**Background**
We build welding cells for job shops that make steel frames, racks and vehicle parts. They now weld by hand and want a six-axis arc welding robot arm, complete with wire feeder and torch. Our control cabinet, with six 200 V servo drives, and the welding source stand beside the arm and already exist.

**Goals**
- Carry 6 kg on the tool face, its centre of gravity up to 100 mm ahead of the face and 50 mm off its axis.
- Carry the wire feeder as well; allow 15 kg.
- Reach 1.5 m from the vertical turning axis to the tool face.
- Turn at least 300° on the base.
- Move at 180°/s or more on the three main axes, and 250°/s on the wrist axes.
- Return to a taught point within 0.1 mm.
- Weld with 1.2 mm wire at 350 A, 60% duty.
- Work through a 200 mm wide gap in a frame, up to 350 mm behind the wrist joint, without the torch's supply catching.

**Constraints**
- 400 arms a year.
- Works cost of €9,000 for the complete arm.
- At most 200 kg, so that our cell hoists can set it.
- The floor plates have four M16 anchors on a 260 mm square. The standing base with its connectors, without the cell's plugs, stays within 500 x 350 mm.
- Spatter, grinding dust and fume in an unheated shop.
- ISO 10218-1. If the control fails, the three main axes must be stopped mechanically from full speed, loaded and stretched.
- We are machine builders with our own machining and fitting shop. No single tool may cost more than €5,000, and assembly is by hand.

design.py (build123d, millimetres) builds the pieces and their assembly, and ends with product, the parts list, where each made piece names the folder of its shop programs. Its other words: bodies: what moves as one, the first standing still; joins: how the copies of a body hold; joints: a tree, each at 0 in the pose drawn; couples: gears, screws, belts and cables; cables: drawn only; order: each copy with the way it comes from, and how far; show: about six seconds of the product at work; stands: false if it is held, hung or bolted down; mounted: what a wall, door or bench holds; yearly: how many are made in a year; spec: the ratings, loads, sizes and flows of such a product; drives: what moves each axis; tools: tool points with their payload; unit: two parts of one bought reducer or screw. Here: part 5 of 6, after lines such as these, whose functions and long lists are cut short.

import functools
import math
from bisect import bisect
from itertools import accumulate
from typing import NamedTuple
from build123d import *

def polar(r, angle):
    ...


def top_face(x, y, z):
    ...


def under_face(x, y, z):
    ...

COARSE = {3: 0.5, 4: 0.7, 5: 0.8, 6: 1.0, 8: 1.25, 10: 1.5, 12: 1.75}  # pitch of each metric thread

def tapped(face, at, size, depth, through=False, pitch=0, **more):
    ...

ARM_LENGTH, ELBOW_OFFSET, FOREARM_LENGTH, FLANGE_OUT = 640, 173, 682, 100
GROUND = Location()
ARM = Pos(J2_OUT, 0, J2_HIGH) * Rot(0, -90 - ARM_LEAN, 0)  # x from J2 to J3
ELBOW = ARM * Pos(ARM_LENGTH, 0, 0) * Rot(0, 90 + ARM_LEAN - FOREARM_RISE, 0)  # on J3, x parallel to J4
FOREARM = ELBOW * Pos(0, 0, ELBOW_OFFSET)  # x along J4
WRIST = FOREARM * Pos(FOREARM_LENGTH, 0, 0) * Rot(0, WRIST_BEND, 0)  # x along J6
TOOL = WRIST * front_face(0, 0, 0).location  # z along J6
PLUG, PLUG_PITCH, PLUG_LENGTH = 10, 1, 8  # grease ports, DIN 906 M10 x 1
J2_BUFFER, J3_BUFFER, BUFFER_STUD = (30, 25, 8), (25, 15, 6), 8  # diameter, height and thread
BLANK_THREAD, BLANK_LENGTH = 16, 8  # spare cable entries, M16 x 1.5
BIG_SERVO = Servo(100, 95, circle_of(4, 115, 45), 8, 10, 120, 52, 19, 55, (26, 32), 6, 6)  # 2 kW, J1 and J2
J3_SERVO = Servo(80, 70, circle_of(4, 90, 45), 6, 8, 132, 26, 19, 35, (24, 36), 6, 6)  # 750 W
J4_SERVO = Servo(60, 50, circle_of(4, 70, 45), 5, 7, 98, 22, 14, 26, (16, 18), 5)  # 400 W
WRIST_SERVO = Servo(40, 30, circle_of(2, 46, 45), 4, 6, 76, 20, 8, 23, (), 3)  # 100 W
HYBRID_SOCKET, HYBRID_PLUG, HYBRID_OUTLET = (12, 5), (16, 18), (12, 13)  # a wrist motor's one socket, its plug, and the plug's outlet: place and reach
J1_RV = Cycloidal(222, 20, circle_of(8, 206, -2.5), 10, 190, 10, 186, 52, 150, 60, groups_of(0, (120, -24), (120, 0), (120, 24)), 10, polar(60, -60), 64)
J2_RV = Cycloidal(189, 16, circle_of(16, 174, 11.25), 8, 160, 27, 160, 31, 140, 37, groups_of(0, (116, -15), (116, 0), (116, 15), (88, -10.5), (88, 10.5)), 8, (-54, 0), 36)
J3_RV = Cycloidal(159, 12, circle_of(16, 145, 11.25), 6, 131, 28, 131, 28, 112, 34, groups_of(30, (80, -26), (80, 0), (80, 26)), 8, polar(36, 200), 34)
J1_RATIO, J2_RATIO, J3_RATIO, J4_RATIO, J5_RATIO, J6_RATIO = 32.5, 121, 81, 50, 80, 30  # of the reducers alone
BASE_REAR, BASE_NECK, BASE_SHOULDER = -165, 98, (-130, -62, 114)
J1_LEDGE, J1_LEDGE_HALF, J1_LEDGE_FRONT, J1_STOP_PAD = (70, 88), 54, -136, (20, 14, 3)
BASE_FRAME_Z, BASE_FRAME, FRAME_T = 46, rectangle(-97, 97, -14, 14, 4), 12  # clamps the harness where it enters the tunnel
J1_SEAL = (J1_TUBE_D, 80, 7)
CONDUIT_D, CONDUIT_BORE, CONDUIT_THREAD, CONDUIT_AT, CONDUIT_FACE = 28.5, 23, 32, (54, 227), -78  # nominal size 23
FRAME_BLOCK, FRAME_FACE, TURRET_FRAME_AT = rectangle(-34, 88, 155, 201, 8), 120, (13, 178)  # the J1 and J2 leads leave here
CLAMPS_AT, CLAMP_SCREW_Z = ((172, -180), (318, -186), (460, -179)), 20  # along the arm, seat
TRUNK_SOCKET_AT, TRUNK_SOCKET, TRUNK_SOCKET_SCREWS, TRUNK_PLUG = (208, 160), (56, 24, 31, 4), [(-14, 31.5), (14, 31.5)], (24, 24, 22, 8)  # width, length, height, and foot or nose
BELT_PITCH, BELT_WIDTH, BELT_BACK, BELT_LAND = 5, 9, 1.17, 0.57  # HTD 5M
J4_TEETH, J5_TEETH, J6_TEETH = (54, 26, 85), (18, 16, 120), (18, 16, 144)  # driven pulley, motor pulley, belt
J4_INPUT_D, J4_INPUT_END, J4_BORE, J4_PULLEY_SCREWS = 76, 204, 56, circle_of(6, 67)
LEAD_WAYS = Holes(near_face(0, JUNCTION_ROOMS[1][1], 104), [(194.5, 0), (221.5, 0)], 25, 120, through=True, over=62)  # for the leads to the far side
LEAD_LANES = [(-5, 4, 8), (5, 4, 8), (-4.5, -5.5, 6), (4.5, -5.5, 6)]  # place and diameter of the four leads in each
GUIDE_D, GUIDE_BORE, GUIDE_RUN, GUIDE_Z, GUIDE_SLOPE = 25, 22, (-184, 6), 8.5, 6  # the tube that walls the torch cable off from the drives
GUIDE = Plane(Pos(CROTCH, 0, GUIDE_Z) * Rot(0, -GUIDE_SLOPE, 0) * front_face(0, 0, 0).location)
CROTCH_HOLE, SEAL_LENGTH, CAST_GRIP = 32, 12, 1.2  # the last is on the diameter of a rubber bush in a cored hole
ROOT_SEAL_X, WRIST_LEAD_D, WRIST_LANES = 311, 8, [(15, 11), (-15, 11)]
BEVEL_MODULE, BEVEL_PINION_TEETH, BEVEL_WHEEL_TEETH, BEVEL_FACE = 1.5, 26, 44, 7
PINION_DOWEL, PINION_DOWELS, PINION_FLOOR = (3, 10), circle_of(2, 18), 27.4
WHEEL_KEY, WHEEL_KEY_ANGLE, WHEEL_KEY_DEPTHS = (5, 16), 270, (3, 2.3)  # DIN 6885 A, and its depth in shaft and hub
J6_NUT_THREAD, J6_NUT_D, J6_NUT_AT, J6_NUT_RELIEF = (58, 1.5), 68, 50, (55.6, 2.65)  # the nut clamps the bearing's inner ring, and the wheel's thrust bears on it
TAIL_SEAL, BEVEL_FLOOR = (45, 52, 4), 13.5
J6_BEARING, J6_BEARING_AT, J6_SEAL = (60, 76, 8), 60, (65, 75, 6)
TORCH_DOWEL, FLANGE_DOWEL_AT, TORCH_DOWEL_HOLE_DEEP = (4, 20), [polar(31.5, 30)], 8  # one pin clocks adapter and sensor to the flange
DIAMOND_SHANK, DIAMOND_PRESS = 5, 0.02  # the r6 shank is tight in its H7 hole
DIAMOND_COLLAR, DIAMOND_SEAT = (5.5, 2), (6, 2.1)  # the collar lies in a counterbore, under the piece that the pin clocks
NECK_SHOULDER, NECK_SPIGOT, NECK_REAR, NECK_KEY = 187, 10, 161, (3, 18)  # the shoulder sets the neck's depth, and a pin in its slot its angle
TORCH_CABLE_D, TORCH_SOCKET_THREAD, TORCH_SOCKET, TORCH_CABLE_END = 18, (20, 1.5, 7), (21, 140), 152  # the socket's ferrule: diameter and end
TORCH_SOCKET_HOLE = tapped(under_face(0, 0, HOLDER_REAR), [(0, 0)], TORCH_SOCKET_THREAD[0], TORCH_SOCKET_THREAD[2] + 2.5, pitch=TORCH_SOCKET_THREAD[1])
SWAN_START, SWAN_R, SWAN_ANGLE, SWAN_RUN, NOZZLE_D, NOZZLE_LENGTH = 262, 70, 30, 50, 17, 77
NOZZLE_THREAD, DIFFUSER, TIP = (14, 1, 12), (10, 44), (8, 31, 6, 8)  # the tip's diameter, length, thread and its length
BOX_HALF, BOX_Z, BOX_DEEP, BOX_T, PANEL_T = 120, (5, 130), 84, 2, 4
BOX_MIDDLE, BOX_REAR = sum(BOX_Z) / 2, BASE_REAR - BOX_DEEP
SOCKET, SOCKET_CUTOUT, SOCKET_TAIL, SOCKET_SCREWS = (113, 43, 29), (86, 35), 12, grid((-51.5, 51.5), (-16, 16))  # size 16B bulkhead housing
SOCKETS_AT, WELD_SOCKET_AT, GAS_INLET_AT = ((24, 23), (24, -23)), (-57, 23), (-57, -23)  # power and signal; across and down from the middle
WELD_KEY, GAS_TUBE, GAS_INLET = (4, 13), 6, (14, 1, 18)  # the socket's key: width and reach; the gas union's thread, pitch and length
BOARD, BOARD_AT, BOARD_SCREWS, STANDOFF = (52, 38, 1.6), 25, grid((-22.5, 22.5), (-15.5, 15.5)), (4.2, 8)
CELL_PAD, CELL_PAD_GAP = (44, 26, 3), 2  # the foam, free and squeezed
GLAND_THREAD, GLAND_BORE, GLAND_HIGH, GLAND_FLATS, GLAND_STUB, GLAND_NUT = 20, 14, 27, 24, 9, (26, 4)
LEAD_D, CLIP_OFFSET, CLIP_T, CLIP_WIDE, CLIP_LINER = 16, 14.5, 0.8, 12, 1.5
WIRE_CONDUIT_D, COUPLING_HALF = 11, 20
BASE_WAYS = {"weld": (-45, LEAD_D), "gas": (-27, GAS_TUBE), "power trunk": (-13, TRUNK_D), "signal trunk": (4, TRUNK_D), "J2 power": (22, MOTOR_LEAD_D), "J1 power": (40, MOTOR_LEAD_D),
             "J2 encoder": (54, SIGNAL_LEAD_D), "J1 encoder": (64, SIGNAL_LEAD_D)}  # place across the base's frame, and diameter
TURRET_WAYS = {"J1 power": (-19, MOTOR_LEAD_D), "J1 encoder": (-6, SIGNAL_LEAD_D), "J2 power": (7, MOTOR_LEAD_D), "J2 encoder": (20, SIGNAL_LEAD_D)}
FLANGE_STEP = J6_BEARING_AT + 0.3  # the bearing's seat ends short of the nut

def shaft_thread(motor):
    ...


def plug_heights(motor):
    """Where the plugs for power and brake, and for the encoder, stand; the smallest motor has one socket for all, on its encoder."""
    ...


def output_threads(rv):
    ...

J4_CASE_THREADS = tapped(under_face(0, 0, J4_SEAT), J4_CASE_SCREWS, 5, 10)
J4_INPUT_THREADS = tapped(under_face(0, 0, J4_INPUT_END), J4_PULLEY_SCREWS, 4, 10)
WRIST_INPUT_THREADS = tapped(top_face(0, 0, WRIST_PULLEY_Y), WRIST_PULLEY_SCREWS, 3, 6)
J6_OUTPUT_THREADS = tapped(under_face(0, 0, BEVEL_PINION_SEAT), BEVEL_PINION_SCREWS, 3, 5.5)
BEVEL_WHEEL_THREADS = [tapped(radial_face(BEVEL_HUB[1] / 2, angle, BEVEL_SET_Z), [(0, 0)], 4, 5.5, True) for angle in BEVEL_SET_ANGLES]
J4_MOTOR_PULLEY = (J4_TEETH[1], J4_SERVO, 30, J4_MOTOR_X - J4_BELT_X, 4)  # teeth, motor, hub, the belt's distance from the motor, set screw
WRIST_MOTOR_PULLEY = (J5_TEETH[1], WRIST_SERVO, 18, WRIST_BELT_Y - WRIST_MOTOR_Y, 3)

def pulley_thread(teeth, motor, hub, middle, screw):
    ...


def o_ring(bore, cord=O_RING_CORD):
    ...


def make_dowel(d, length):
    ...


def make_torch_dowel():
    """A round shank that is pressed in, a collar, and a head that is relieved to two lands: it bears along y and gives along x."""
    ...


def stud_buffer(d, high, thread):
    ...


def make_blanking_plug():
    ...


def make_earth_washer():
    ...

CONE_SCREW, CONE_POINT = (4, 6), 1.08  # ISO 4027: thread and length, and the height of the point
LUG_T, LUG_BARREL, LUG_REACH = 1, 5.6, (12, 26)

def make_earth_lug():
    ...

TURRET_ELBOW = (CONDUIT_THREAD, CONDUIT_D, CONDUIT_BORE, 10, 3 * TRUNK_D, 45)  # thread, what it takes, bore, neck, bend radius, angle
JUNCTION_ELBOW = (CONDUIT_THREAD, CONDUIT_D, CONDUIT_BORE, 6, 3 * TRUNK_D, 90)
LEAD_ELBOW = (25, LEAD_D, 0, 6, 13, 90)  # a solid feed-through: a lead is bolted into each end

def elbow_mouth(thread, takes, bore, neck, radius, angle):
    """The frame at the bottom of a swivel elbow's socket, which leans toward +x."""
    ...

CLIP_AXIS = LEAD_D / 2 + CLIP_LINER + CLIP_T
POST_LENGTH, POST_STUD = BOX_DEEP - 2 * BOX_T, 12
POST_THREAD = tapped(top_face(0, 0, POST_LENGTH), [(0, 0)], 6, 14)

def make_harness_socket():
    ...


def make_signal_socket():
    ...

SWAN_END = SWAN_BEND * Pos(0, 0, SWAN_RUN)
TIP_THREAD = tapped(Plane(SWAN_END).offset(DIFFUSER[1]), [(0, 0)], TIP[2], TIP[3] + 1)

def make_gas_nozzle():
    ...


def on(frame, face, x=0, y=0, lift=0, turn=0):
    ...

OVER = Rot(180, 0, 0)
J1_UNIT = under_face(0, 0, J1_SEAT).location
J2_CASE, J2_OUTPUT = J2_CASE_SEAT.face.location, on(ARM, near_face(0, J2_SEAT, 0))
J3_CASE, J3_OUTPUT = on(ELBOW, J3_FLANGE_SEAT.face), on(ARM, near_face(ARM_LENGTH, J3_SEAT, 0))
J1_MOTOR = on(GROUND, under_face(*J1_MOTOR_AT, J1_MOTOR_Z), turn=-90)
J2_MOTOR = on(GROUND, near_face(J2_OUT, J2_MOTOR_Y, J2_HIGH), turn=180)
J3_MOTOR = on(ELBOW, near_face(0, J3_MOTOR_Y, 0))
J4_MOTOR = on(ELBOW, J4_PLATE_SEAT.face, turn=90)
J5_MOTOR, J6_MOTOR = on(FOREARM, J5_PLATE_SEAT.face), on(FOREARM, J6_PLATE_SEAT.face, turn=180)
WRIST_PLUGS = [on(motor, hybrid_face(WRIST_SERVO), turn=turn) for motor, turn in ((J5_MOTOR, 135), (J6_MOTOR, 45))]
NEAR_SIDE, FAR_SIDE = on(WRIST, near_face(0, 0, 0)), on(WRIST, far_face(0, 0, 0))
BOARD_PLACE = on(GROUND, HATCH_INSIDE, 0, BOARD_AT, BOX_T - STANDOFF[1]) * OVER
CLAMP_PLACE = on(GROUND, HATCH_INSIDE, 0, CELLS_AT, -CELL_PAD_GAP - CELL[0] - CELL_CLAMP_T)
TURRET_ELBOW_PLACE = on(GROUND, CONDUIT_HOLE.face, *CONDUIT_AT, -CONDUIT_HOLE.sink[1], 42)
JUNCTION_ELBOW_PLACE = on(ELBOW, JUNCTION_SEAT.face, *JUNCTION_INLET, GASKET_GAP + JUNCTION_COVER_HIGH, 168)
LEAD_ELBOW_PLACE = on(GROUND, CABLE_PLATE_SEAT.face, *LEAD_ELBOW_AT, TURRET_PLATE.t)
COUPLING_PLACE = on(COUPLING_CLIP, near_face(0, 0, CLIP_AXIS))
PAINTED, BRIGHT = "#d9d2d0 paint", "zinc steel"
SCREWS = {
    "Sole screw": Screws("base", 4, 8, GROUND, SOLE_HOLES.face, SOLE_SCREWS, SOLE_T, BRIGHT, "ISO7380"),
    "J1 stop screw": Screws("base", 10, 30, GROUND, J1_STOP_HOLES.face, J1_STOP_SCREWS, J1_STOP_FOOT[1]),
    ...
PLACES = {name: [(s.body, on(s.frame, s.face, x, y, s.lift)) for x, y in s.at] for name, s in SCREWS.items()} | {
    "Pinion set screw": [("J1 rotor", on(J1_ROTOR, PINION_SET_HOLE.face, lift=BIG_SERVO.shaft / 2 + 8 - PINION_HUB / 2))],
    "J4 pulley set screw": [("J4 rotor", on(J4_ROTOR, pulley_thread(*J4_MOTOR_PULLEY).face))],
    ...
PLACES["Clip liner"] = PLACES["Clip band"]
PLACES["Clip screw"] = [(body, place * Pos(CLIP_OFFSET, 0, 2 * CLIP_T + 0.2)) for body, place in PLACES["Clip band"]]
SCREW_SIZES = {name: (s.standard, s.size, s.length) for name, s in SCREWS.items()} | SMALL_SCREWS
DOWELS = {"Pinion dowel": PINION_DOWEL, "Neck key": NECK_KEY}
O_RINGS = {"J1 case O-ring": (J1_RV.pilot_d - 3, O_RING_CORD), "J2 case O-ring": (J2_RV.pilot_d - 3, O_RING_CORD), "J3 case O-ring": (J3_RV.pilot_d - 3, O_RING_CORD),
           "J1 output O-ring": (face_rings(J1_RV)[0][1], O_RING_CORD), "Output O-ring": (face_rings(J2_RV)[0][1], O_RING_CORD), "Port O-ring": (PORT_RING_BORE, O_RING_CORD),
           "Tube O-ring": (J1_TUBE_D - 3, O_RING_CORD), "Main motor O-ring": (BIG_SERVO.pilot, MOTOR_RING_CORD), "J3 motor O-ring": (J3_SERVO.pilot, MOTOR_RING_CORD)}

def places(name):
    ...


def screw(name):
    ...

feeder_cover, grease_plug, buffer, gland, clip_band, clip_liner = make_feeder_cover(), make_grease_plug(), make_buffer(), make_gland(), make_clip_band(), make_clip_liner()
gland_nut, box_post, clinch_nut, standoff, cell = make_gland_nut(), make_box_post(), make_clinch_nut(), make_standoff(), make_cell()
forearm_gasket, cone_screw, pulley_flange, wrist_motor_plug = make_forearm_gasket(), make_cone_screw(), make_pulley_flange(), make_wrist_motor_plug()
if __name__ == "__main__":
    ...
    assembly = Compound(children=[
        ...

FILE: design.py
        TOOL * SWAN_END * make_gas_nozzle(),  # Gas nozzle-1
        *[place * screw("Sole screw") for place in places("Sole screw")],  # Sole screw
        *[place * screw("Earth screw") for place in places("Earth screw")],  # Earth screw
        *[place * make_earth_lug() for place in places("Earth lug")],  # Earth lug
        *[place * make_earth_washer() for place in places("Earth washer")],  # Earth washer
        *[place * screw("J1 stop screw") for place in places("J1 stop screw")],  # J1 stop screw
        *[place * screw("Base frame screw") for place in places("Base frame screw")],  # Base frame screw
        *[place * screw("Turret frame screw") for place in places("Turret frame screw")],  # Turret frame screw
        *[place * screw("Trunk socket screw") for place in places("Trunk socket screw")],  # Trunk socket screw
        *[place * stud_buffer(*J2_BUFFER) for place in places("J2 buffer")],  # J2 buffer
        *[place * stud_buffer(*J3_BUFFER) for place in places("J3 buffer")],  # J3 buffer
        *[place * make_blanking_plug() for place in places("Blanking plug")],  # Blanking plug
        *[place * o_ring(*O_RINGS["Port O-ring"]) for place in places("Port O-ring")],  # Port O-ring
        *[place * o_ring(*O_RINGS["Output O-ring"]) for place in places("Output O-ring")],  # Output O-ring
        *[place * o_ring(*O_RINGS["Main motor O-ring"]) for place in places("Main motor O-ring")],  # Main motor O-ring
        *[place * forearm_gasket for place in places("Forearm gasket")],  # Forearm gasket
        *[place * grease_plug for place in places("Grease plug")],  # Grease plug
        *[place * buffer for place in places("Buffer")],  # Buffer
        *[place * gland for place in places("Cable gland")],  # Cable gland
        *[place * gland_nut for place in places("Gland nut")],  # Gland nut
        *[place * clip_band for place in places("Clip band")],  # Clip band
        *[place * clip_liner for place in places("Clip liner")],  # Clip liner
        *[place * box_post for place in places("Box post")],  # Box post
        *[place * clinch_nut for place in places("Clinch nut")],  # Clinch nut
        *[place * standoff for place in places("Standoff")],  # Standoff
        *[place * cell for place in places("Encoder cell")],  # Encoder cell
        *[place * make_harness_socket() for place in places("Harness socket")],  # Harness socket
        *[place * make_signal_socket() for place in places("Signal socket")],  # Signal socket
        *[place * screw("J1 case screw") for place in places("J1 case screw")],  # J1 case screw
        *[place * screw("J1 output screw") for place in places("J1 output screw")],  # J1 output screw
        *[place * screw("J1 tube screw") for place in places("J1 tube screw")],  # J1 tube screw
        *[place * screw("J1 motor screw") for place in places("J1 motor screw")],  # J1 motor screw
        *[place * screw("Zero plate screw") for place in places("Zero plate screw")],  # Zero plate screw
        *[place * screw("Turret plate screw") for place in places("Turret plate screw")],  # Turret plate screw
        *[place * screw("J2 case screw") for place in places("J2 case screw")],  # J2 case screw
        *[place * screw("J2 motor screw") for place in places("J2 motor screw")],  # J2 motor screw
        *[place * screw("J2 gear screw") for place in places("J2 gear screw")],  # J2 gear screw
        *[place * screw("J2 output screw") for place in places("J2 output screw")],  # J2 output screw
        *[place * screw("J3 case screw") for place in places("J3 case screw")],  # J3 case screw
        *[place * screw("J3 motor screw") for place in places("J3 motor screw")],  # J3 motor screw
        *[place * screw("J3 gear screw") for place in places("J3 gear screw")],  # J3 gear screw
        *[place * screw("J3 output screw") for place in places("J3 output screw")],  # J3 output screw
        *[place * screw("Junction cover screw") for place in places("Junction cover screw")],  # Junction cover screw
        *[place * screw("J4 case screw") for place in places("J4 case screw")],  # J4 case screw
        *[place * screw("J4 output screw") for place in places("J4 output screw")],  # J4 output screw
        *[place * screw("J4 pulley screw") for place in places("J4 pulley screw")],  # J4 pulley screw
        *[place * screw("J4 plate screw") for place in places("J4 plate screw")],  # J4 plate screw
        *[place * screw("J4 motor screw") for place in places("J4 motor screw")],  # J4 motor screw
        *[place * screw("Belt cover screw") for place in places("Belt cover screw")],  # Belt cover screw
        *[place * screw("Sleeve screw") for place in places("Sleeve screw")],  # Sleeve screw
        *[place * screw("J5 case screw") for place in places("J5 case screw")],  # J5 case screw
        *[place * screw("J5 output screw") for place in places("J5 output screw")],  # J5 output screw
        *[place * screw("J6 case screw") for place in places("J6 case screw")],  # J6 case screw
        *[place * screw("J5 pulley screw") for place in places("J5 pulley screw")],  # J5 pulley screw
        *[place * screw("J6 pulley screw") for place in places("J6 pulley screw")],  # J6 pulley screw
        *[place * screw("J5 motor screw") for place in places("J5 motor screw")],  # J5 motor screw
        *[place * screw("J6 motor screw") for place in places("J6 motor screw")],  # J6 motor screw
        *[place * screw("J5 plate screw") for place in places("J5 plate screw")],  # J5 plate screw
        *[place * screw("J6 plate screw") for place in places("J6 plate screw")],  # J6 plate screw
        *[place * screw("Near cover screw") for place in places("Near cover screw")],  # Near cover screw
        *[place * screw("Far cover screw") for place in places("Far cover screw")],  # Far cover screw
        *[place * screw("Ear cap screw") for place in places("Ear cap screw")],  # Ear cap screw
        *[place * screw("Bevel pinion screw") for place in places("Bevel pinion screw")],  # Bevel pinion screw
        *[place * screw("Wrist cap screw") for place in places("Wrist cap screw")],  # Wrist cap screw
        *[place * screw("Adapter screw") for place in places("Adapter screw")],  # Adapter screw

        *[place * screw("Neck clamp screw") for place in places("Neck clamp screw")],  # Neck clamp screw
        *[place * screw("Bracket screw") for place in places("Bracket screw")],  # Bracket screw
        *[place * screw("Feeder screw") for place in places("Feeder screw")],  # Feeder screw
        *[place * screw("Feeder front screw") for place in places("Feeder front screw")],  # Feeder front screw
        *[place * screw("Feeder rear screw") for place in places("Feeder rear screw")],  # Feeder rear screw
        *[place * screw("Panel screw") for place in places("Panel screw")],  # Panel screw
        *[place * screw("Socket screw") for place in places("Socket screw")],  # Socket screw
        *[place * screw("Hatch screw") for place in places("Hatch screw")],  # Hatch screw
        *[place * screw("Board screw") for place in places("Board screw")],  # Board screw
        *[place * screw("Cell clamp screw") for place in places("Cell clamp screw")],  # Cell clamp screw
        *[place * screw("Pinion set screw") for place in places("Pinion set screw")],  # Pinion set screw
        *[place * screw("J4 pulley set screw") for place in places("J4 pulley set screw")],  # J4 pulley set screw
        *[place * screw("Wrist pulley set screw") for place in places("Wrist pulley set screw")],  # Wrist pulley set screw
        *[place * cone_screw for place in places("Bevel wheel set screw")],  # Bevel wheel set screw
        *[place * cone_screw for place in places("Sensor set screw")],  # Sensor set screw
        *[place * screw("Holder screw") for place in places("Holder screw")],  # Holder screw
        *[place * screw("Wrist grease plug") for place in places("Wrist grease plug")],  # Wrist grease plug
        *[place * make_torch_dowel() for place in places("Torch dowel")],  # Torch dowel
        *[place * make_dowel(*PINION_DOWEL) for place in places("Pinion dowel")],  # Pinion dowel
        *[place * make_dowel(*NECK_KEY) for place in places("Neck key")],  # Neck key
        *[place * screw("Clip screw") for place in places("Clip screw")],  # Clip screw
    ])


# ---------------------------------------------------------------- the product
def point(frame, x=0, y=0, z=0):
    return [round(v, 3) for v in (frame * Pos(x, y, z)).position]


def way(frame, x=0, y=0, z=1):
    return [round(v, 6) for v in ((frame * Pos(x, y, z)).position - frame.position).normalized()]


def copies(name):
    return [f"{name}-{k + 1}" for k in range(len(PLACES[name]))]


def ones(*names):
    return [name if name[-1].isdigit() or name[0] == "@" else f"{name}-1" for name in names]


def made(name, material, finish, **more):
    return {name: {"folder": name.lower().replace(" ", "_"), "material": material, "finish": finish, **more}}


def bought(description, material, finish, grams, threads=(), **more):
    return {"bought": description, "material": material, "finish": finish, "grams": grams, **({"threads": list(threads)} if threads else {}), **more}


def female(*features):
    return [{"male": False, "d": h.d, "pitch": h.pitch, "from": point(h.face.location, x, y), "to": point(h.face.location, x, y, -h.depth)} for h in features for x, y in h.at]


def male(d, pitch, length, frame=GROUND):
    return [{"male": True, "d": d, "pitch": pitch, "from": point(frame), "to": point(frame, z=-length)}]


def motor_pieces(name, motor, rating, grams):
    unit = f"AC servo motor {rating}, 200 V, with keyed shaft, oil seal, 24 V brake and 17-bit multi-turn absolute encoder"
    return {f"{name} stator": bought(unit, "aluminium and electrical steel", BLACK, round(0.64 * grams)),
            f"{name} rotor": bought(unit, "steel", "ground steel", round(0.22 * grams), female(shaft_thread(motor)) if motor.end_screw else ()),
            f"{name} brake": bought(unit, "steel", "zinc steel", round(0.1 * grams)),
            f"{name} encoder": bought(unit, "aluminium", BLACK, round(0.04 * grams))}


def motor_copies(name, k=1, parts=("stator", "rotor", "brake", "encoder")):
    return [f"{name} {part}-{k}" for part in parts]


BLACK, FIXED = "#2a2422 paint", ("stator", "brake", "encoder")
J1_UNIT_NAME = f"hollow cycloidal reducer, 490 N m, {J1_RATIO}:1, with main bearings, seal and centre gear"
J2_UNIT_NAME = f"cycloidal reducer, 1000 N m, {J2_RATIO}:1, with main bearings, seal and input gear"
J3_UNIT_NAME = f"cycloidal reducer, 412 N m, {J3_RATIO}:1, with main bearings, seal and input gear"
J4_UNIT_NAME = f"large-bore strain wave reducer, 39 N m, {J4_RATIO}:1, sealed, with crossed roller bearing"
J5_UNIT_NAME = f"flat strain wave reducer, 22 N m, {J5_RATIO}:1, sealed, with crossed roller bearing"
J6_UNIT_NAME = f"flat strain wave reducer, 4 N m, {J6_RATIO}:1, sealed, with output bearing"
SUPPORT_NAME, J6_BEARING_NAME = "sealed thin section bearing 60 x 78 x 10, radial", "crossed roller bearing 60 x 76 x 8"
GEAR_BEARING_NAME = "open thin section ball bearing 60 x 78 x 10, radial"
CLIP_NAME, ELBOW_NAME = "P-clip 16 mm, band 12 wide, rubber-lined steel, M5", "swivel elbow fitting M{} x 1.5 for corrugated conduit of nominal size {}, long radius, {} degrees, IP66"

PIECES = {
    **made("Base", "cast iron", BLACK),
    **made("Turret", "cast iron", PAINTED),
    **made("Lower arm", "ductile iron", PAINTED),
    **{k: v for name in ("Elbow housing", "Junction cover", "Forearm", "Near forearm cover", "Far forearm cover", "Wrist housing") for k, v in made(name, "aluminium A356", PAINTED).items()},
    **made("Wrist cap", "aluminium 6061-T6", PAINTED),
    **made("J1 cable tube", "steel C45", "blackened steel"),
    **made("J1 pinion", "case-hardening steel 16MnCr5", "steel"),
    **made("J4 pulley", "aluminium 6061-T6", "anodised aluminium"),
    **made("Wrist pulley", "aluminium 6061-T6", "anodised aluminium"),
    **made("J4 cable sleeve", "acetal (POM)", "black plastic"),
    **made("Tool flange", "steel C45", "blackened steel"),
    **made("J6 lock nut", "steel C45", "blackened steel"),
    **made("Torch guide", "acetal (POM)", "black plastic"),
    **made("Pulley flange", "stainless steel 304", "stainless steel"),
    **made("Torch adapter", "aluminium 6061-T6", "black anodised aluminium"),
    **made("Torch holder", "aluminium 6061-T6", "polished aluminium"),
    **made("J4 motor plate", "mild steel S235", "zinc steel"),
    **made("Wrist motor plate", "mild steel S235", "zinc steel"),
    **made("J4 belt cover", "aluminium 5052-H32", PAINTED),
    **made("J4 pulley cover", "aluminium 5052-H32", PAINTED),
    **made("J1 stop", "structural steel S355", BLACK),
    **made("J1 tube liner", "acetal (POM)", "black plastic"),
    **made("Feeder insulator", "acetal (POM)", "white plastic"),
    **made("Turret plate", "mild steel S235", PAINTED),
    **made("Zero plate", "stainless steel 304", "stainless steel"),
    **made("Ear cap", "steel DC01", BLACK),
    **made("Feeder bracket", "mild steel S235", PAINTED),
    **made("Feeder cover", "steel DC01", PAINTED),
    **{k: v for name in ("Sole plate", "Box front", "Connector box", "Battery hatch") for k, v in made(name, "steel DC01", BLACK).items()},
    **made("Connector panel", "mild steel S235", BLACK),
    **made("Cell clamp", "stainless steel 304", "stainless steel"),
    **made("Pinion shim", "stainless steel 304", "stainless steel"),
    **{k: v for name in ("Forearm gasket", "Junction gasket", "Hatch gasket") for k, v in made(name, "rubber NBR", "black rubber").items()},
    **made("Battery board", "FR4", "green"),
    **motor_pieces("Main motor", BIG_SERVO, "2 kW, 6.4 N m, up to 4300 rpm", 6300),
    **motor_pieces("J3 motor", J3_SERVO, "750 W, 2.4 N m, up to 4000 rpm", 3200),
    **motor_pieces("J4 motor", J4_SERVO, "400 W, 1.3 N m, up to 5100 rpm", 1700),
    **motor_pieces("Wrist motor", WRIST_SERVO, "100 W, 0.32 N m, up to 4500 rpm", 700),
    "J1 reducer case": bought(J1_UNIT_NAME, "alloy steel", "steel", 6200),
    "J1 reducer output": bought(J1_UNIT_NAME, "alloy steel", "steel", 7200, female(output_threads(J1_RV))),
    "J1 centre gear": bought(J1_UNIT_NAME, "hardened steel", "steel", 1200),
    "J2 reducer case": bought(J2_UNIT_NAME, "alloy steel", PAINTED, 2900),
    "J2 reducer output": bought(J2_UNIT_NAME, "alloy steel", "steel", 6800, female(output_threads(J2_RV))),
    "J2 input gear": bought(J2_UNIT_NAME, "hardened steel", "steel", 330),
    "J3 reducer case": bought(J3_UNIT_NAME, "alloy steel", PAINTED, 2100),
    "J3 reducer output": bought(J3_UNIT_NAME, "alloy steel", "steel", 4000, female(output_threads(J3_RV))),
    "J3 input gear": bought(J3_UNIT_NAME, "hardened steel", "steel", 200),
    "J4 reducer case": bought(J4_UNIT_NAME, "alloy steel", "steel", 750, female(J4_CASE_THREADS)),
    "J4 reducer output": bought(J4_UNIT_NAME, "alloy steel", "steel", 1300),
    "J4 wave generator": bought(J4_UNIT_NAME, "alloy steel", "steel", 850, female(J4_INPUT_THREADS)),
    "J5 reducer case": bought(J5_UNIT_NAME, "alloy steel", "steel", 110),
    "J5 reducer output": bought(J5_UNIT_NAME, "alloy steel", "steel", 280),
    "J5 wave generator": bought(J5_UNIT_NAME, "alloy steel", "steel", 70, female(WRIST_INPUT_THREADS)),
    "J6 reducer case": bought(J6_UNIT_NAME, "alloy steel", "steel", 220),
    "J6 reducer output": bought(J6_UNIT_NAME, "alloy steel", "steel", 90, female(J6_OUTPUT_THREADS)),
    "J6 wave generator": bought(J6_UNIT_NAME, "alloy steel", "steel", 70, female(WRIST_INPUT_THREADS)),
    # The bevel pair is no stock part: a gear shop cuts and laps it to this drawing
    "Bevel pinion": bought(f"straight bevel gear, module {BEVEL_MODULE}, {BEVEL_PINION_TEETH} teeth, dowelled, case-hardened and lapped as a matched pair", "hardened steel", "steel", 45),
    "Bevel wheel": bought(f"straight bevel gear, module {BEVEL_MODULE}, {BEVEL_WHEEL_TEETH} teeth, hollow keyed hub, case-hardened and lapped as a matched pair", "hardened steel", "steel", 290, female(*BEVEL_WHEEL_THREADS)),
    **{f"{axis} belt": bought(f"timing belt HTD 5M, {BELT_WIDTH} wide, endless, {teeth[2] * BELT_PITCH} long", "rubber", "black rubber", round(0.15 * teeth[2]), flexible=True)
       for axis, teeth in (("J4", J4_TEETH), ("J5", J5_TEETH), ("J6", J6_TEETH))},
    **{name: bought(f"timing pulley HTD 5M, {sizes[0]} teeth, flanged, bore {sizes[1].shaft} with keyway", "aluminium", "aluminium", grams, female(pulley_thread(*sizes)))
       for name, sizes, grams in (("J4 motor pulley", J4_MOTOR_PULLEY, 42), ("Wrist motor pulley", WRIST_MOTOR_PULLEY, 16))},
    "Support bearing outer ring": bought(SUPPORT_NAME, "bearing steel", "ground steel", 56),
    "Support bearing inner ring": bought(SUPPORT_NAME, "bearing steel", "ground steel", 47),
    "Centre gear bearing outer ring": bought(GEAR_BEARING_NAME, "bearing steel", "ground steel", 54),
    "Centre gear bearing inner ring": bought(GEAR_BEARING_NAME, "bearing steel", "ground steel", 46),
    "J6 bearing outer ring": bought(J6_BEARING_NAME, "bearing steel", "ground steel", 50),
    "J6 bearing inner ring": bought(J6_BEARING_NAME, "bearing steel", "ground steel", 40),
    "J1 seal": bought("rotary shaft seal {} x {} x {}, NBR".format(*J1_SEAL), "rubber NBR", "black rubber", 22),
    "J6 seal": bought("rotary shaft seal {} x {} x {}, FKM".format(*J6_SEAL), "rubber FKM", "black rubber", 10),
    "J6 tail seal": bought("rotary shaft seal {} x {} x {}, FKM".format(*TAIL_SEAL), "rubber FKM", "black rubber", 4),
    "Root seal": bought(f"multi-hole cable seal {J4_BORE} mm, {GUIDE_D} mm and 2 x {WRIST_LEAD_D} mm, slit", "rubber NBR", "black rubber", 28),
    "Crotch bush": bought(f"rubber bush for a {GUIDE_D} mm tube in a {CROTCH_HOLE} mm hole, heat-resistant", "rubber FKM", "black rubber", 8),
    "Wrist motor plug": bought("keyed hybrid motor plug M12, swivelling right-angle outlet, 250 V 6 A, with earth, brake and screened encoder contacts", "zinc and PA6", "nickel", 18),
    "Wheel key": bought("parallel key DIN6885 A {0} x {0} x {1}, steel C45".format(*WHEEL_KEY), "steel", "steel", 3),
    "Torch dowel": bought("diamond locating pin {} x {} with collar {} x {}, hardened steel, shank r6 and {} long, head e7".format(*TORCH_DOWEL, *DIAMOND_COLLAR, DIAMOND_SHANK),
                          "hardened steel", "ground steel", 1.7),
    **{name: {"bought": "ISO2338 {}x{}".format(*sizes)} for name, sizes in DOWELS.items()},
    **{name: {"bought": f"ORING {bore}x{cord}", "material": "rubber NBR"} for name, (bore, cord) in O_RINGS.items()},
    **{name: {"bought": "{} M{}x{}".format(*sizes), "finish": SCREWS[name].finish if name in SCREWS else BRIGHT} for name, sizes in SCREW_SIZES.items()},
    **{name: bought("cone point set screw M{} x {}, ISO 4027".format(*CONE_SCREW), "steel", finish, 0.4, male(CONE_SCREW[0], COARSE[CONE_SCREW[0]], CONE_SCREW[1] - CONE_POINT, OVER))
       for name, finish in (("Bevel wheel set screw", "blackened steel"), ("Sensor set screw", BRIGHT))},
    "Grease plug": bought("taper screw plug DIN906 M10x1, steel, hexagon socket 5", "steel", BRIGHT, 4, male(PLUG, PLUG_PITCH, PLUG_LENGTH)),
    "Buffer": bought("polyurethane buffer pad {} x {} x {}, 90 Shore A".format(*J1_STOP_PAD), "TPU", "black plastic", 1),
    **{name: bought("polyurethane stop buffer {} x {}, 90 Shore A, on a steel plate with stud M{}".format(*sizes), "TPU", "#d9d2c4 plastic", grams, male(sizes[2], COARSE[sizes[2]], BUFFER_STUD))
       for name, sizes, grams in (("J2 buffer", J2_BUFFER, 34), ("J3 buffer", J3_BUFFER, 16))},
    "Blanking plug": bought(f"hexagon blanking plug M{BLANK_THREAD} x 1.5 with seal, nickel-plated brass", "brass", "nickel", 20, male(BLANK_THREAD, 1.5, BLANK_LENGTH)),
    "Base cable frame": bought("split cable entry frame with slit grommets and strain relief, 8 ways, 6 to 16 mm", "PA6", "black plastic", 70),
    "Turret cable frame": bought("split cable entry frame with gasket, slit grommets and strain relief, 4 ways, 6 and 12 mm, IP65", "PA6", "black plastic", 40),
    "Insulating bush": bought("insulating shoulder bush for M5, glass-filled nylon", "PA6-GF30", "white plastic", 0.6),
    "Lug boot": bought("insulating terminal boot for 70 mm2 welding lead", "rubber", "black rubber", 6),
    "Earth washer": bought("serrated lock washer DIN 6798 A, for M6", "steel", BRIGHT, 0.4),
    "Lead seal": bought(f"multi-hole cable seal {LEAD_WAYS.d} mm, 2 x 8 and 2 x 6 mm, slit", "rubber NBR", "black rubber", 5),
    "Gas inlet": bought(f"push-in bulkhead union for {GAS_TUBE} mm tube, M{GAS_INLET[0]} x {GAS_INLET[1]}, 10 bar", "brass", "nickel", 28, male(*GAS_INLET)),
    "Wire coupling": bought(f"quick coupling for {WIRE_CONDUIT_D} mm welding wire conduit, insulated", "brass and PA6", "black plastic", 40),
    "Earth lug": bought("crimp ring terminal M6, 4-6 mm2", "copper", "tin", 2),
    "Cell pad": bought("self-adhesive EPDM foam pad {} x {} x {}".format(*CELL_PAD), "foam", "black rubber", 0.5),
    "Cable gland": bought("cable gland M20 x 1.5 with multi-hole seal, nylon, IP68", "PA6", "black plastic", 13, male(GLAND_THREAD, 1.5, GLAND_STUB)),
    **{name: bought(ELBOW_NAME.format(sizes[0], sizes[2], sizes[5]), "PA6", "#2a2422 plastic", 50, male(sizes[0], 1.5, GLAND_STUB))
       for name, sizes in (("Turret conduit elbow", TURRET_ELBOW), ("Junction conduit elbow", JUNCTION_ELBOW))},
    "Lead elbow": bought(f"right-angle welding current feed-through M{LEAD_ELBOW[0]} x 1.5, 400 A, insulated, with a screw terminal for 70 mm2 at each end", "brass and phenolic", "#2a2422 plastic", 95,
                         male(LEAD_ELBOW[0], 1.5, GLAND_STUB)),
    "Gland nut": bought("gland lock nut M20 x 1.5, nickel-plated brass", "brass", "nickel", 10, female(tapped(under_face(0, 0, 0), [(0, 0)], GLAND_THREAD, GLAND_NUT[1], pitch=1.5))),
    "Trunk socket": bought("rectangular crimp connector, two keyed bays, each with 12 contacts 250 V 13 A and 24 signal contacts", "PA6", "black plastic", 45),
    "Trunk plug": bought("rectangular crimp plug, keyed and latched, 12 contacts 250 V 13 A and 24 signal contacts", "PA6", "black plastic", 20),
    "Clip band": bought(CLIP_NAME, "zinc steel", BRIGHT, 6.8),
    "Clip liner": bought(CLIP_NAME, "rubber", "black rubber", 1.7, flexible=True),
    "Box post": bought(f"male-female hexagon standoff M6 x {POST_LENGTH}, steel", "steel", BRIGHT, 54, male(6, 1, POST_STUD) + female(POST_THREAD)),
    "Clinch nut": {"bought": "CLINCH M4"},
    "Standoff": {"bought": f"STANDOFF M3x{STANDOFF[1]}"},
    "Encoder cell": bought("lithium thionyl chloride primary cell ER14505, 3.6 V, 2.4 Ah, with lead, plug and fuse", "steel", "#5a3f94 plastic", 19),
    "Harness socket": bought("heavy-duty bulkhead connector size 16B, keyed, 400 V, modular inserts 6 x 40 A, 20 x 16 A and 12 x 10 A, and earth contact", "aluminium", "grey paint", 260),
    "Signal socket": bought("heavy-duty bulkhead connector size 16B, keyed, modular inserts 68 x 10 A, with screen clamps", "aluminium", "grey paint", 240),
    "Weld socket": bought("welding panel socket 50-70, 400 A, insulated, keyed", "brass and phenolic", "black plastic", 95, male(GLAND_THREAD, 1.5, SOCKET_TAIL)),
    "Wire feeder": bought("four-roll robot wire feeder, 24 V 80 W geared motor with encoder, 1 to 18 m/min, with 24 V gas valve, wire inlet and insulated torch socket", "aluminium and steel", "#3a3634 paint", 5200),
    "Collision sensor": bought("torch collision sensor, hollow, insulated, pinned at both ends, with 24 V break contact", "aluminium", "polished aluminium", 640),
    "Torch cable socket": bought(f"MIG power cable socket M{TORCH_SOCKET_THREAD[0]} x {TORCH_SOCKET_THREAD[1]}, 350 A, insulated, with contact collet and gas seal for a {NECK_SPIGOT} mm neck spigot", "brass and phenolic", "brass", 60,
                                 male(*TORCH_SOCKET_THREAD, TORCH_SOCKET_HOLE.face.location)),
    "Swan neck": bought(f"MIG torch neck, 350 A, gas-cooled, {SWAN_ANGLE} degrees, insulated, with keyed shoulder, plug-in spigot, liner and gas diffuser", "copper and steel", "#2a2422 plastic", 290,
                        male(*NOZZLE_THREAD, SWAN_END * Pos(0, 0, NOZZLE_THREAD[2])) + female(TIP_THREAD)),
    "Contact tip": bought("contact tip M6 for 1.2 mm wire, CuCrZr", "copper", "copper", 12, male(TIP[2], COARSE[TIP[2]], TIP[3])),
    "Gas nozzle": bought("MIG gas nozzle, cylindrical, nickel-plated copper", "copper", "nickel", 48, female(tapped(under_face(0, 0, 0), [(0, 0)], NOZZLE_THREAD[0], NOZZLE_THREAD[2] + 2, pitch=NOZZLE_THREAD[1]))),
}
PIECES["Tool flange"]["threads"] = male(*J6_NUT_THREAD, FLANGE_STEP - J6_NUT_RELIEF[1] - J6_NUT_AT - 0.5, Pos(0, 0, FLANGE_STEP - J6_NUT_RELIEF[1]))
PIECES["J6 lock nut"]["threads"] = female(tapped(top_face(0, 0, J6_BEARING_AT), [(0, 0)], J6_NUT_THREAD[0], J6_BEARING_AT - J6_NUT_AT, pitch=J6_NUT_THREAD[1]))

BODIES = {
    "base": ones("Base", "Sole plate", "J1 stop", "Base cable frame", "Zero plate", "J1 cable tube", "J1 tube liner", "Centre gear bearing inner ring", "Tube O-ring", "Box front", "Connector box", "Connector panel", "Weld socket", "Battery hatch", "Battery board", "Cell clamp",
                 "Cell pad", "Hatch gasket", "Gas inlet", "J1 reducer output", "J1 output O-ring"),
    "turret": ones("Turret", "J1 reducer case", "J1 case O-ring", "J1 seal", "Turret plate", "Lead elbow", "Turret conduit elbow", "J2 reducer case", "J2 case O-ring",
                   "Turret cable frame", "Wire coupling", *motor_copies("Main motor", 1, FIXED), *motor_copies("Main motor", 2, FIXED)),
    "lower arm": ones("Lower arm", "J2 reducer output", "J3 reducer output"),
    "elbow": ones("Elbow housing", "J3 reducer case", "J3 case O-ring", "Junction cover", "Junction conduit elbow", "Trunk socket", "J4 motor plate", "J4 belt", "J4 reducer case", "J4 belt cover", "J4 pulley cover",
                  "J4 cable sleeve", "J3 motor O-ring", "Junction gasket", "Lug boot", "Feeder bracket", "Wire feeder", "Feeder cover-1", "Feeder cover-2", *motor_copies("J3 motor", 1, FIXED), *motor_copies("J4 motor", 1, FIXED)),
    "forearm": ones("Forearm", "J4 reducer output", "Near forearm cover", "Far forearm cover", "Wrist motor plate-1", "Wrist motor plate-2", "J5 belt", "J6 belt", "J5 reducer case",
                    "Torch guide", "Crotch bush", "Root seal", "Support bearing outer ring", *motor_copies("Wrist motor", 1, FIXED), *motor_copies("Wrist motor", 2, FIXED)),
    "wrist": ones("Wrist housing", "J5 reducer output", "Support bearing inner ring", "J6 reducer case", "Ear cap", "Wrist cap", "J6 seal", "J6 tail seal", "J6 bearing outer ring"),
    "flange": ones("Tool flange", "J6 bearing inner ring", "J6 lock nut", "Bevel wheel", "Torch adapter", "Collision sensor", "Torch holder", "Torch cable socket", "Swan neck", "Contact tip", "Gas nozzle"),
    "J1 centre gear": ones("J1 centre gear", "Centre gear bearing outer ring"),
    "J1 rotor": ones("Main motor rotor-1", "J1 pinion"),
    "J2 rotor": ones("Main motor rotor-2", "J2 input gear"),
    "J3 rotor": ones("J3 motor rotor", "J3 input gear"),
    "J4 input": ones("J4 wave generator", "J4 pulley"),
    "J4 rotor": ones("J4 motor rotor", "J4 motor pulley"),
    "J5 input": ones("J5 wave generator", "Wrist pulley-1"),
    "J5 rotor": ones("Wrist motor rotor-1", "Wrist motor pulley-1"),
    "J6 pinion": ones("J6 reducer output", "Pinion shim", "Bevel pinion"),
    "J6 input": ones("J6 wave generator", "Wrist pulley-2"),
    "J6 rotor": ones("Wrist motor rotor-2", "Wrist motor pulley-2"),
}
for small_part, spots in PLACES.items():
    for copy_name, (owner, _) in zip(copies(small_part), spots):
        BODIES[owner].append(copy_name)


def hinge(name, on_body, moves, frame, axis=(0, 0, 1), **more):
    return {"name": name, "type": "hinge", "on": on_body, "moves": moves, "at": point(frame), "axis": way(frame, *axis), **more}


def put(names, frame, travel, axis=(0, 0, 1)):
    return {"put": ones(*names), "from": way(frame, *axis), "travel": travel}


def fit(name, *which, travel=0):
    """Like small parts go in along their own axes; those that look the same way share a step."""
    steps = {}
    for k, (copy, place) in enumerate(zip(copies(name), places(name)), 1):
        if k in which or not which:
            steps.setdefault(tuple(way(place)), []).append(copy)
    return [{"put": names, "from": list(axis), "travel": travel or SCREW_SIZES[name][2] + 1} for axis, names in steps.items()]


def group(name, steps, frame, travel, axis=(0, 0, 1)):
    return [{"group": name, "steps": steps}, {"put": [f"@{name}"], "from": way(frame, *axis), "travel": travel}]


def first(*names):
    return {"put": ones(*names)}


def wound(name):
    return {"put": ones(name), "in_place": "wound"}


def sealed_reducer(axis, gear, frame, *rings):
    return [first(f"{axis} reducer case", f"{axis} reducer output", gear), {"put": ones(f"{axis} case O-ring"), "in_place": "opened"}, put(rings, frame, 5)]


def earthed(k):
    return [*fit("Earth washer", k, travel=4), *fit("Earth lug", k, travel=4), *fit("Earth screw", k)]


def wrist_motor(axis, k, frame):
    return [*group(f"{axis} motor", [first(*motor_copies("Wrist motor", k)), put([f"Wrist motor plate-{k}"], frame, 30), *fit(f"{axis} motor screw", travel=100),
                                     put([f"Wrist motor pulley-{k}"], frame, 25), *fit("Wrist pulley set screw", k)], frame, 115),
            *fit("Wrist motor plug", k, travel=7), put([f"Wrist pulley-{k}"], frame, 8), wound(f"{axis} belt"), *fit("Pulley flange", k, travel=3), *fit(f"{axis} pulley screw"), *fit(f"{axis} plate screw")]


BACK, AHEAD, BEHIND, NEAR, FAR = (0, 0, -1), (1, 0, 0), (-1, 0, 0), (0, -1, 0), (0, 1, 0)
# The bearing is pressed in by its outer ring while the centre gear stands alone on the anvil, before the reducer's maker builds the gear in.
CENTRE_GEAR_STEPS = [first("J1 centre gear"), put(["Centre gear bearing outer ring", "Centre gear bearing inner ring"], GROUND, 12)]
J1_REDUCER_STEPS = [{"group": "centre gear", "steps": CENTRE_GEAR_STEPS}, *sealed_reducer("J1", "@centre gear", J1_UNIT, "J1 output O-ring", "Port O-ring-1")]
J1_TUBE_STEPS = [first("J1 cable tube"), {"put": ones("Tube O-ring"), "in_place": "opened"}, put(["J1 tube liner"], J1_UNIT, 130)]
BASE_STEPS = [first("Base"), *group("J1 stop", [first("J1 stop"), *fit("Buffer", travel=3)], GROUND, 45), *fit("J1 stop screw", travel=60), put(["Zero plate"], GROUND, 3), *fit("Zero plate screw")]
WAIST = [first("Turret"), put(["J1 seal"], J1_UNIT, 45), *group("J1 reducer", J1_REDUCER_STEPS, J1_UNIT, 40), *fit("J1 case screw"),
         *group("base", BASE_STEPS, J1_UNIT, 100), *fit("J1 output screw"), *fit("Grease plug", 1, travel=10),
         *group("J1 tube", J1_TUBE_STEPS, J1_UNIT, 170), *fit("J1 tube screw"), put(["Sole plate"], J1_UNIT, 8), *fit("Sole screw")]
HATCH_STEPS = [first("Battery hatch"), put(copies("Standoff"), BOARD_PLACE, 10, BACK), put(["Battery board"], BOARD_PLACE, 5), *fit("Board screw"), put(["Encoder cell-1"], BOARD_PLACE, 20), put(["Encoder cell-2"], BOARD_PLACE, 20),
               *group("cell clamp", [first("Cell clamp"), put(["Cell pad"], CLAMP_PLACE, 15)], BOARD_PLACE, 18), *fit("Cell clamp screw")]
PANEL_STEPS = [first("Connector panel"), put(["Weld socket", "Gas inlet"], GROUND, 22, BEHIND), *fit("Gland nut", 3, travel=20), *fit("Harness socket", travel=15), *fit("Signal socket", travel=15),
               *fit("Socket screw")]
BOX_STEPS = [put(["Box front"], GROUND, 5, BEHIND), *fit("Box post", travel=14), *earthed(1), put(["Base cable frame"], GROUND, 85, BEHIND), *fit("Base frame screw"),
             *group("box", [first("Connector box"), *fit("Clinch nut", travel=3)], GROUND, 90, BEHIND),
             *group("panel", PANEL_STEPS, GROUND, 25, BEHIND), *fit("Panel screw"), put(["Hatch gasket"], GROUND, 3, FAR), *group("hatch", HATCH_STEPS, GROUND, 25, FAR), *fit("Hatch screw")]
TOOL_STEPS = [first("Tool flange"), *fit("Torch dowel", 1, travel=8), *group("seal cap", [first("Wrist cap"), put(["J6 seal"], TOOL, 8)], TOOL, 75, BACK),
              put(["J6 bearing outer ring", "J6 bearing inner ring"], TOOL, 62, BACK), put(["J6 lock nut"], TOOL, 55, BACK), *fit("Wheel key", travel=8),
              put(["Bevel wheel"], TOOL, 45, BACK), *fit("Bevel wheel set screw", travel=7)]
WRIST_STEPS = [first("Wrist housing"), put(["Ear cap"], WRIST, 50, BEHIND), *fit("Ear cap screw"), put(["J6 tail seal"], TOOL, 60), *group("tool spindle", TOOL_STEPS, TOOL, 62),
               *fit("Wrist cap screw"), *fit("Wrist grease plug")]
# The dowels are pressed into the pinion while it lies on its face on the anvil.
PINION_STEPS = [first("Bevel pinion"), put(copies("Pinion dowel"), FAR_SIDE, 7)]
# The support bearing is pressed on the J6 reducer on the bench, by its inner ring; its outer ring then slides into the cheek.
J6_REDUCER_STEPS = [first("J6 reducer case", "J6 reducer output", "J6 wave generator"), put(["Support bearing outer ring", "Support bearing inner ring"], FAR_SIDE, 25, BACK),
                    put(["Pinion shim"], FAR_SIDE, 5, BACK), *group("pinion", PINION_STEPS, FAR_SIDE, 8, BACK), *fit("Bevel pinion screw")]
FOREARM_STEPS = [first("Forearm"), put(["Root seal"], FOREARM, 50, BEHIND), put(["Crotch bush"], on(FOREARM, GUIDE), 20), put(["Torch guide"], on(FOREARM, GUIDE), 195),
                 *group("wrist", WRIST_STEPS, TOOL, 90), put(["J5 reducer case", "J5 reducer output", "J5 wave generator"], NEAR_SIDE, 22), *fit("J5 case screw"), *fit("J5 output screw"),
                 *group("J6 reducer", J6_REDUCER_STEPS, FAR_SIDE, 32), *fit("J6 case screw"), *wrist_motor("J5", 1, J5_MOTOR), *wrist_motor("J6", 2, J6_MOTOR),
                 put(["J4 reducer case", "J4 reducer output", "J4 wave generator"], FOREARM, 8, BEHIND), *fit("J4 output screw"),
                 put(["Forearm gasket-1"], NEAR_SIDE, 16), put(["Forearm gasket-2"], FAR_SIDE, 16),
                 put(["Near forearm cover"], NEAR_SIDE, 16), *fit("Near cover screw"), put(["Far forearm cover"], FAR_SIDE, 16), *fit("Far cover screw")]
ELBOW_STEPS = [first("Elbow housing"), *group("J3 reducer", sealed_reducer("J3", "J3 input gear", J3_CASE, "Output O-ring-2", "Port O-ring-3"), J3_CASE, 60), *fit("J3 case screw"),
               put(["J3 motor O-ring"], J3_MOTOR, 5, BACK), put(motor_copies("J3 motor"), J3_MOTOR, 40, BACK), *fit("J3 motor screw", travel=150), *fit("J3 gear screw"), *fit("Grease plug", 5, travel=10),
               *fit("Blanking plug", 2, travel=14), *fit("Lead seal", travel=80), *group("trunk connector", [first("Trunk socket"), *fit("Trunk plug", travel=10)], GROUND, 25, NEAR), *fit("Trunk socket screw"),
               put(["J4 motor plate"], J4_MOTOR, 35), *fit("J4 plate screw"),
               *group("J4 motor", [first(*motor_copies("J4 motor")), put(["J4 motor pulley"], J4_MOTOR, 25), *fit("J4 pulley set screw")], J4_MOTOR, 45, BACK), *fit("J4 motor screw", travel=130)]
HOLDER_STEPS = [first("Torch holder"), *fit("Neck key", travel=20), *fit("Torch dowel", 2, travel=12), put(["Torch cable socket"], TOOL, 12, BACK)]
TORCH_STEPS = [first("Collision sensor"), *group("holder", HOLDER_STEPS, TOOL, 50), *fit("Holder screw", travel=90), put(["Swan neck"], TOOL, 85), *fit("Neck clamp screw"),
               put(["Contact tip"], TOOL * SWAN_END, 10), put(["Gas nozzle"], TOOL * SWAN_END, 80)]

ORDER = [
    {"group": "waist", "steps": WAIST}, {"put": ["@waist"]}, put(["Main motor O-ring-1"], GROUND, 5), put(["Main motor O-ring-2"], GROUND, 5, FAR),
    *group("J1 motor", [first(*motor_copies("Main motor", 1)), put(["J1 pinion"], J1_MOTOR, 55), *fit("Pinion set screw")], GROUND, 75), *fit("J1 motor screw", travel=200),
    *group("J2 reducer", sealed_reducer("J2", "J2 input gear", J2_CASE, "Output O-ring-1", "Port O-ring-2"), J2_CASE, 90), *fit("J2 case screw"),
    put(motor_copies("Main motor", 2), J2_MOTOR, 60, BACK), *fit("J2 motor screw", travel=200), *fit("J2 gear screw"),
    *fit("J2 buffer", travel=10), put(["Turret cable frame"], GROUND, 5, FAR), *fit("Turret frame screw"),
    put(["Turret plate"], GROUND, 5, NEAR), *fit("Turret plate screw"), *fit("Blanking plug", 1, travel=10),
    put(["Lead elbow"], GROUND, 10, NEAR), put(["Turret conduit elbow"], GROUND, 10, NEAR),
    put(["Lower arm"], GROUND, 40, NEAR), *fit("J2 output screw"), *earthed(2), *fit("J3 buffer", travel=10),
    *group("elbow", ELBOW_STEPS, GROUND, 30, FAR), *fit("J3 output screw"),
    *group("forearm", FOREARM_STEPS, FOREARM, 80, AHEAD), *fit("J4 case screw"), put(["J4 pulley"], FOREARM, 55, BEHIND), *fit("J4 pulley screw"), wound("J4 belt"),
    put(["J4 belt cover"], FOREARM, 8, BEHIND), put(["J4 cable sleeve"], FOREARM, 135, BEHIND), put(["J4 pulley cover"], GROUND, 45, NEAR), *fit("Belt cover screw"), *fit("Sleeve screw"),
    put(["Junction gasket"], GROUND, 3, NEAR),
    *group("junction", [first("Junction cover"), put(["Junction conduit elbow"], GROUND, 10, NEAR)], GROUND, 15, NEAR), *fit("Junction cover screw"),
    *fit("Grease plug", 2, 3, 4, 6, travel=10), *BOX_STEPS,
    *group("bracket", [first("Feeder bracket"), *fit("Cable gland", travel=10), *fit("Gland nut", 1, 2, travel=10)], ELBOW, 30), *fit("Bracket screw"),
    *fit("Feeder insulator", travel=150), put(["Wire feeder"], ELBOW, 150), *fit("Insulating bush", travel=10), *fit("Feeder screw", travel=160), put(["Lug boot"], GROUND, 14, NEAR),
    put(["Feeder cover-1"], GROUND, 65, NEAR), put(["Feeder cover-2"], GROUND, 65, FAR), *fit("Feeder front screw"), *fit("Feeder rear screw"),
    put(copies("Clip band")[:3] + copies("Clip liner")[:3], GROUND, 15, NEAR),
    *group("wire clip", [first("Clip band-4", "Clip liner-4"), put(["Wire coupling"], COUPLING_PLACE, 30)], GROUND, 15, FAR), *fit("Clip screw"),
    put(["Torch adapter"], TOOL, 28), *fit("Adapter screw"), *group("torch", TORCH_STEPS, TOOL, 12), *fit("Sensor set screw", travel=9),
]


def cable(d, *corners, radius=0, slack=(), finish="black rubber"):
    """A cable along corners (body, frame, x, y, z), each rounded as far as the radius and its neighbours allow; the slack ones sweep wider than the radius."""
    spots = [(frame * Pos(*spot)).position for _, frame, *spot in corners]
    legs = [b - a for a, b in zip(spots, spots[1:])]
    turns = [0, *(math.tan(math.radians(a.get_angle(b) / 2)) + 1e-6 for a, b in zip(legs, legs[1:])), 0]
    fits = [leg.length / (a + b) for leg, a, b in zip(legs, turns, turns[1:])]
    through = [(corners[0][0], spots[0], legs[0])]
    for k in range(1, len(legs)):
        bend = min(math.inf if corners[k] in slack else radius or 3.1 * d, fits[k - 1], fits[k])
        reach, coming, going = turns[k] * bend, legs[k - 1].normalized(), legs[k].normalized()
        through.append((corners[k][0], spots[k] - coming * reach, coming))
        if corners[k] in slack and coming.get_angle(going) > 45:
            through.append((corners[k][0], spots[k] + (going - coming).normalized() * (math.hypot(bend, reach) - bend), coming + going))
        through.append((corners[k][0], spots[k] + going * reach, going))
    through.append((corners[-1][0], spots[-1], legs[-1]))
    kept = [through[0], *(knot for knot, after in zip(through[1:], through[2:]) if min((knot[1] - other).length for other in (after[1], spots[0])) > 2), through[-1]]
    return {"d": d, "finish": finish, "through": [[body, [round(v, 1) for v in spot], [round(v, 3) for v in heading.normalized()]] for body, spot, heading in kept]}


def along(body, frame, *spots):
    return [(body, frame, *spot) for spot in spots]


def to_plug(body, frame, motor, encoder_plug, run):
    """The last straight of a lead, into a motor's plug."""
    d, length = (0.65 * motor.plug[0], 0.8 * motor.plug[1]) if encoder_plug else motor.plug
    x, z = (0.4 if encoder_plug else 0.5) * motor.frame + length - d / 2, plug_heights(motor)[encoder_plug]
    return along(body, frame, (x, 0.75 * d + run, z), (x, 0.75 * d, z))


TAIL = BOX_REAR - PANEL_T + SOCKET_TAIL
TURRET_MOUTH, JUNCTION_MOUTH, LEAD_MOUTH = (place * elbow_mouth(*sizes) for place, sizes in ((TURRET_ELBOW_PLACE, TURRET_ELBOW), (JUNCTION_ELBOW_PLACE, JUNCTION_ELBOW), (LEAD_ELBOW_PLACE, LEAD_ELBOW)))
CLIP_SPOTS = [(x + dx, y - CLIP_AXIS + slope * dx, CLAMP_SCREW_Z + CLIP_OFFSET) for (x, y), slope in zip(CLAMPS_AT, (-0.08, 0, 0.08)) for dx in (-45, 0, 45)]
LEAD_LOOP, WIRE_LOOP = ((110, -259, 213), (105, -252, 382)), ((-345, 508, 395), (-552, 284, 901))  # slack for the whole range of J2 and J3
TORCH_BOW = (FOREARM_LENGTH - 42, 0, 55)  # slack between the cheeks for the whole range of J5
SHEATH = "#332c2b plastic"
WAIST_LINES = {  # terminal on the panel; where the line dips behind the clamp frame; a corner in the tunnel; its lane in the J1 tube, with the lane's foot and top
    "weld": ((TAIL + 6, WELD_SOCKET_AT[0], BOX_MIDDLE - WELD_SOCKET_AT[1]), -152, (-101, -63, 25), (-2, -5), 31, 183),
    "gas": ((TAIL - 10, GAS_INLET_AT[0], BOX_MIDDLE - GAS_INLET_AT[1]), -149, (-103, -59, 41), (6, 3), 72, 186),
    "power trunk": ((TAIL, -8, 45), -149, (-124, -34, 40), (9, -14), 12, 175),
    "signal trunk": ((TAIL, 4, 81), -149, (-108, -33, 32), (13, -3), 28, 166),
    "J2 power": ((TAIL, 22, 45), -148, (-128, 2, 40), (4, 12), 46, 196),
    "J1 power": ((TAIL, 40, 45), -149, (-15, -83, 17), (-10, 7), 70, 186),
    "J2 encoder": ((TAIL, 50, 81), -136, (-26, -57, 21), (17, 9), 62, 176),
    "J1 encoder": ((TAIL, 60, 81), -138, (-17, -48, 25), (-3, 19), 66, 171),
}
WAIST_LOOPS = {  # each line's slack loop round the J1 axis, over the sole plate: radius, height, first and last angle; the corners by which it winds in to its lane
    "weld": (107, 13, -113, 111, (-146, 42, 13), (-106, -51, 14), (-44, -36, 12)),
    "gas": (108, 42, -115, 35, (42, 58, 37), (14, 30, 22), (14, 7, 44)),
    "power trunk": (109, 32, -109, 70, (-16, 123, 43), (-156, 14, 29), (-89, -87, 9)),
    "signal trunk": (92, 11, -119, 112, (-100, 48, 11), (-80, -15, 11), (-18, -13, 10)),
    "J2 power": (98, 26, -112, 80, (-15, 110, 29), (-104, 51, 26), (-35, -18, 1)),
    "J1 power": (86, 22, -77, 30, (42, 91, 41), (-27, 76, 1), (-21, -2, 26)),
    "J2 encoder": (100, 42, -50, 8, (57, 45, 25), (29, 46, 13), (2, 21, 32)),
    "J1 encoder": (82, 8, -67, 63, (13, 64, 8), (-4, 40, 16), (-11, 13, 42)),
}
LOOP_CORNERS = 5


def waist_loop(r, z, start, end, *inward):
    """The corners round an arc about the J1 axis, and those that lead in from it."""
    step = (end - start) / LOOP_CORNERS
    return [*[(*polar(r / math.cos(math.radians(step / 2)), start + step * (k + 0.5)), z) for k in range(LOOP_CORNERS)], *inward]


def waist_line(name, *corners, finish="black rubber"):
    """From the connector panel through the base's clamp frame and tunnel, round its slack loop, up the J1 tube, and on along the corners."""
    (way_y, d), (terminal, dip, bend, lane, foot, top) = BASE_WAYS[name], WAIST_LINES[name]
    frame = [(x, way_y, BASE_FRAME_Z) for x in (BASE_REAR - BOX_T - FRAME_T - 15, BASE_REAR - BOX_T)]
    slack = along("base", GROUND, (dip, way_y, BASE_FRAME_Z), bend, *waist_loop(*WAIST_LOOPS[name]), (*lane, foot))
    return cable(d, *along("base", GROUND, terminal, (TAIL + 19, *terminal[1:]), *frame), *slack, ("turret", GROUND, *lane, top), *corners, slack=slack, finish=finish)


def into_conduit(corner, run, x, y):
    """Through the turret's long-radius elbow, in a lane of its bore."""
    *_, neck, radius, angle = TURRET_ELBOW
    return [("turret", GROUND, *corner), *along("turret", TURRET_ELBOW_PLACE, (x, y, -run), (x, y, neck + (radius - x) * math.tan(math.radians(angle / 2)))), ("turret", TURRET_MOUTH, x, y, 2)]


def main_motor_lead(name, inside, outside, corner, motor, run):
    """Out through the turret's clamp frame to the motor's plug."""
    x, z = TURRET_FRAME_AT[0] + TURRET_WAYS[name][0], TURRET_FRAME_AT[1]
    return waist_line(name, *along("turret", GROUND, (x, inside, z), (x, outside, z), corner), *to_plug("turret", motor, BIG_SERVO, "encoder" in name, run))


def elbow_lead(plug_number, lane, out, corners, *ending, finish="black rubber"):
    """From a trunk plug through its lane of the lead seal to the elbow's far side, and on along the corners."""
    dx, dz, d = LEAD_LANES[lane]
    x, y, z = LEAD_WAYS.at[plug_number][0] + dx, -76 if dz > 0 else -86, LEAD_WAYS.face.origin.Z + dz
    return cable(d, *along("elbow", ELBOW, (x, y, TRUNK_SOCKET_AT[1] - TRUNK_PLUG[1]), (x, y, z), (x, out, z), *corners), *ending, finish=finish)


def to_wrist_plug(k, before, after, *corners):
    """From the J4 bore through the root seal to a wrist motor's plug."""
    height, reach = HYBRID_OUTLET
    return along("forearm", FOREARM, (before, *WRIST_LANES[k]), (after, *WRIST_LANES[k]), *corners) + along("forearm", WRIST_PLUGS[k], (reach + 13, 0, height), (reach, 0, height))


def from_earth_lug(k, run):
    body, place = PLACES["Earth lug"][k]
    return along(body, place, *[(LUG_REACH[1] + x, 0, LUG_BARREL / 2 + 0.2) for x in (-2, run)])


# Electrics. The cabinet is left out; it holds the six servo drives, the brake relays and the two-channel stop circuit, which takes the torque off all drives and drops the brakes.
#   Motor rail: 200 V three-phase from each drive through the power socket. J1, J2: 11 A rated, 33 A peak, on 40 A contacts, each on its own 12 mm lead of 4 x 2.5 mm2 and a brake pair.
#     J3: 4 A, 12 A peak; J4: 2.5 A, 8 A peak; J5, J6: 1 A, 3 A peak; on 16 A contacts, in the power trunk and the conduit to the two plugs in the junction box.
#     From there J3 and J4 have an 8 mm lead of 4 x 0.75 mm2 and a brake pair each, J5 and J6 an 8 mm hybrid lead each, with 4 x 0.34 mm2, a brake pair and screened encoder pairs.
#   Brake rail: 24 V, 3 A in all, from the brake relays through the power socket's 10 A contacts, a pair in each motor's power lead. Each power lead has an earth core.
#   Encoder rail: 5 V, 0.6 A, from the drives through the signal socket; each encoder's serial line returns to its drive. J1, J2 have their own leads, J3 to J6 use the signal trunk.
#   Backup rail: 3.6 V from two cells through the diodes of the battery board to the signal socket, and on to all six encoders.
#   Feeder motor (24 V, 5 A), its encoder and the gas valve (24 V): from the welder through the signal trunk and the feeder lead.
#   Earth: the power socket's earth contact bonds the panel, and a 4 mm2 wire the base; each motor's earth core bonds the link that it is bolted to, and a core from the conduit the lower arm.
#     No mains runs in the wrist.
#   Collision sensor: a 24 V break contact in the stop circuit, through the torch cable's control pair and the feeder lead.
#   Welding current: 350 A at 60% duty from the weld socket through a 70 mm2 lead to the feed-through on the turret, through a second one to the feeder's torch socket,
#     then through the torch cable with the wire and the gas. Feeder, wire and torch are insulated from the arm.
# Gas: 3 bar from the inlet on the panel, up the J1 tube and through the conduit and a trunk plug to the feeder's valve.
# Wire: from the cell's reel or drum into the coupling on the turret, and through the hanging conduit to the feeder.
# All leads that pass J1 or J4 are PUR-sheathed robot torsion cable, rated for 360 degrees a metre each way; the gas tube is polyurethane.
#   At J1 each line makes one slack loop round the base's floor. It is held at the base's clamp frame and at its outlet from the turret only, so loop and rise take the turn together.
#   The loops are laid from below with J1 at zero, untwisted, untied and in cable grease, in a room that is fettled smooth; the sole plate then closes it
CABLES = [
    cable(CONDUIT_D, *along("turret", TURRET_MOUTH, (0, 0, 2), (0, 0, 46)), *along("lower arm", GROUND, (176, -140, 322), (127, -127, 404)),
          *along("lower arm", ARM, (200, -140, 0), (330, -144, 0), (470, -136, 0), (560, -126, 8)), *along("elbow", ELBOW, (-22, -124, 14), (80, -132, 128)), *along("elbow", JUNCTION_MOUTH, (0, 0, 30), (0, 0, 2)),
          radius=400, finish=SHEATH),
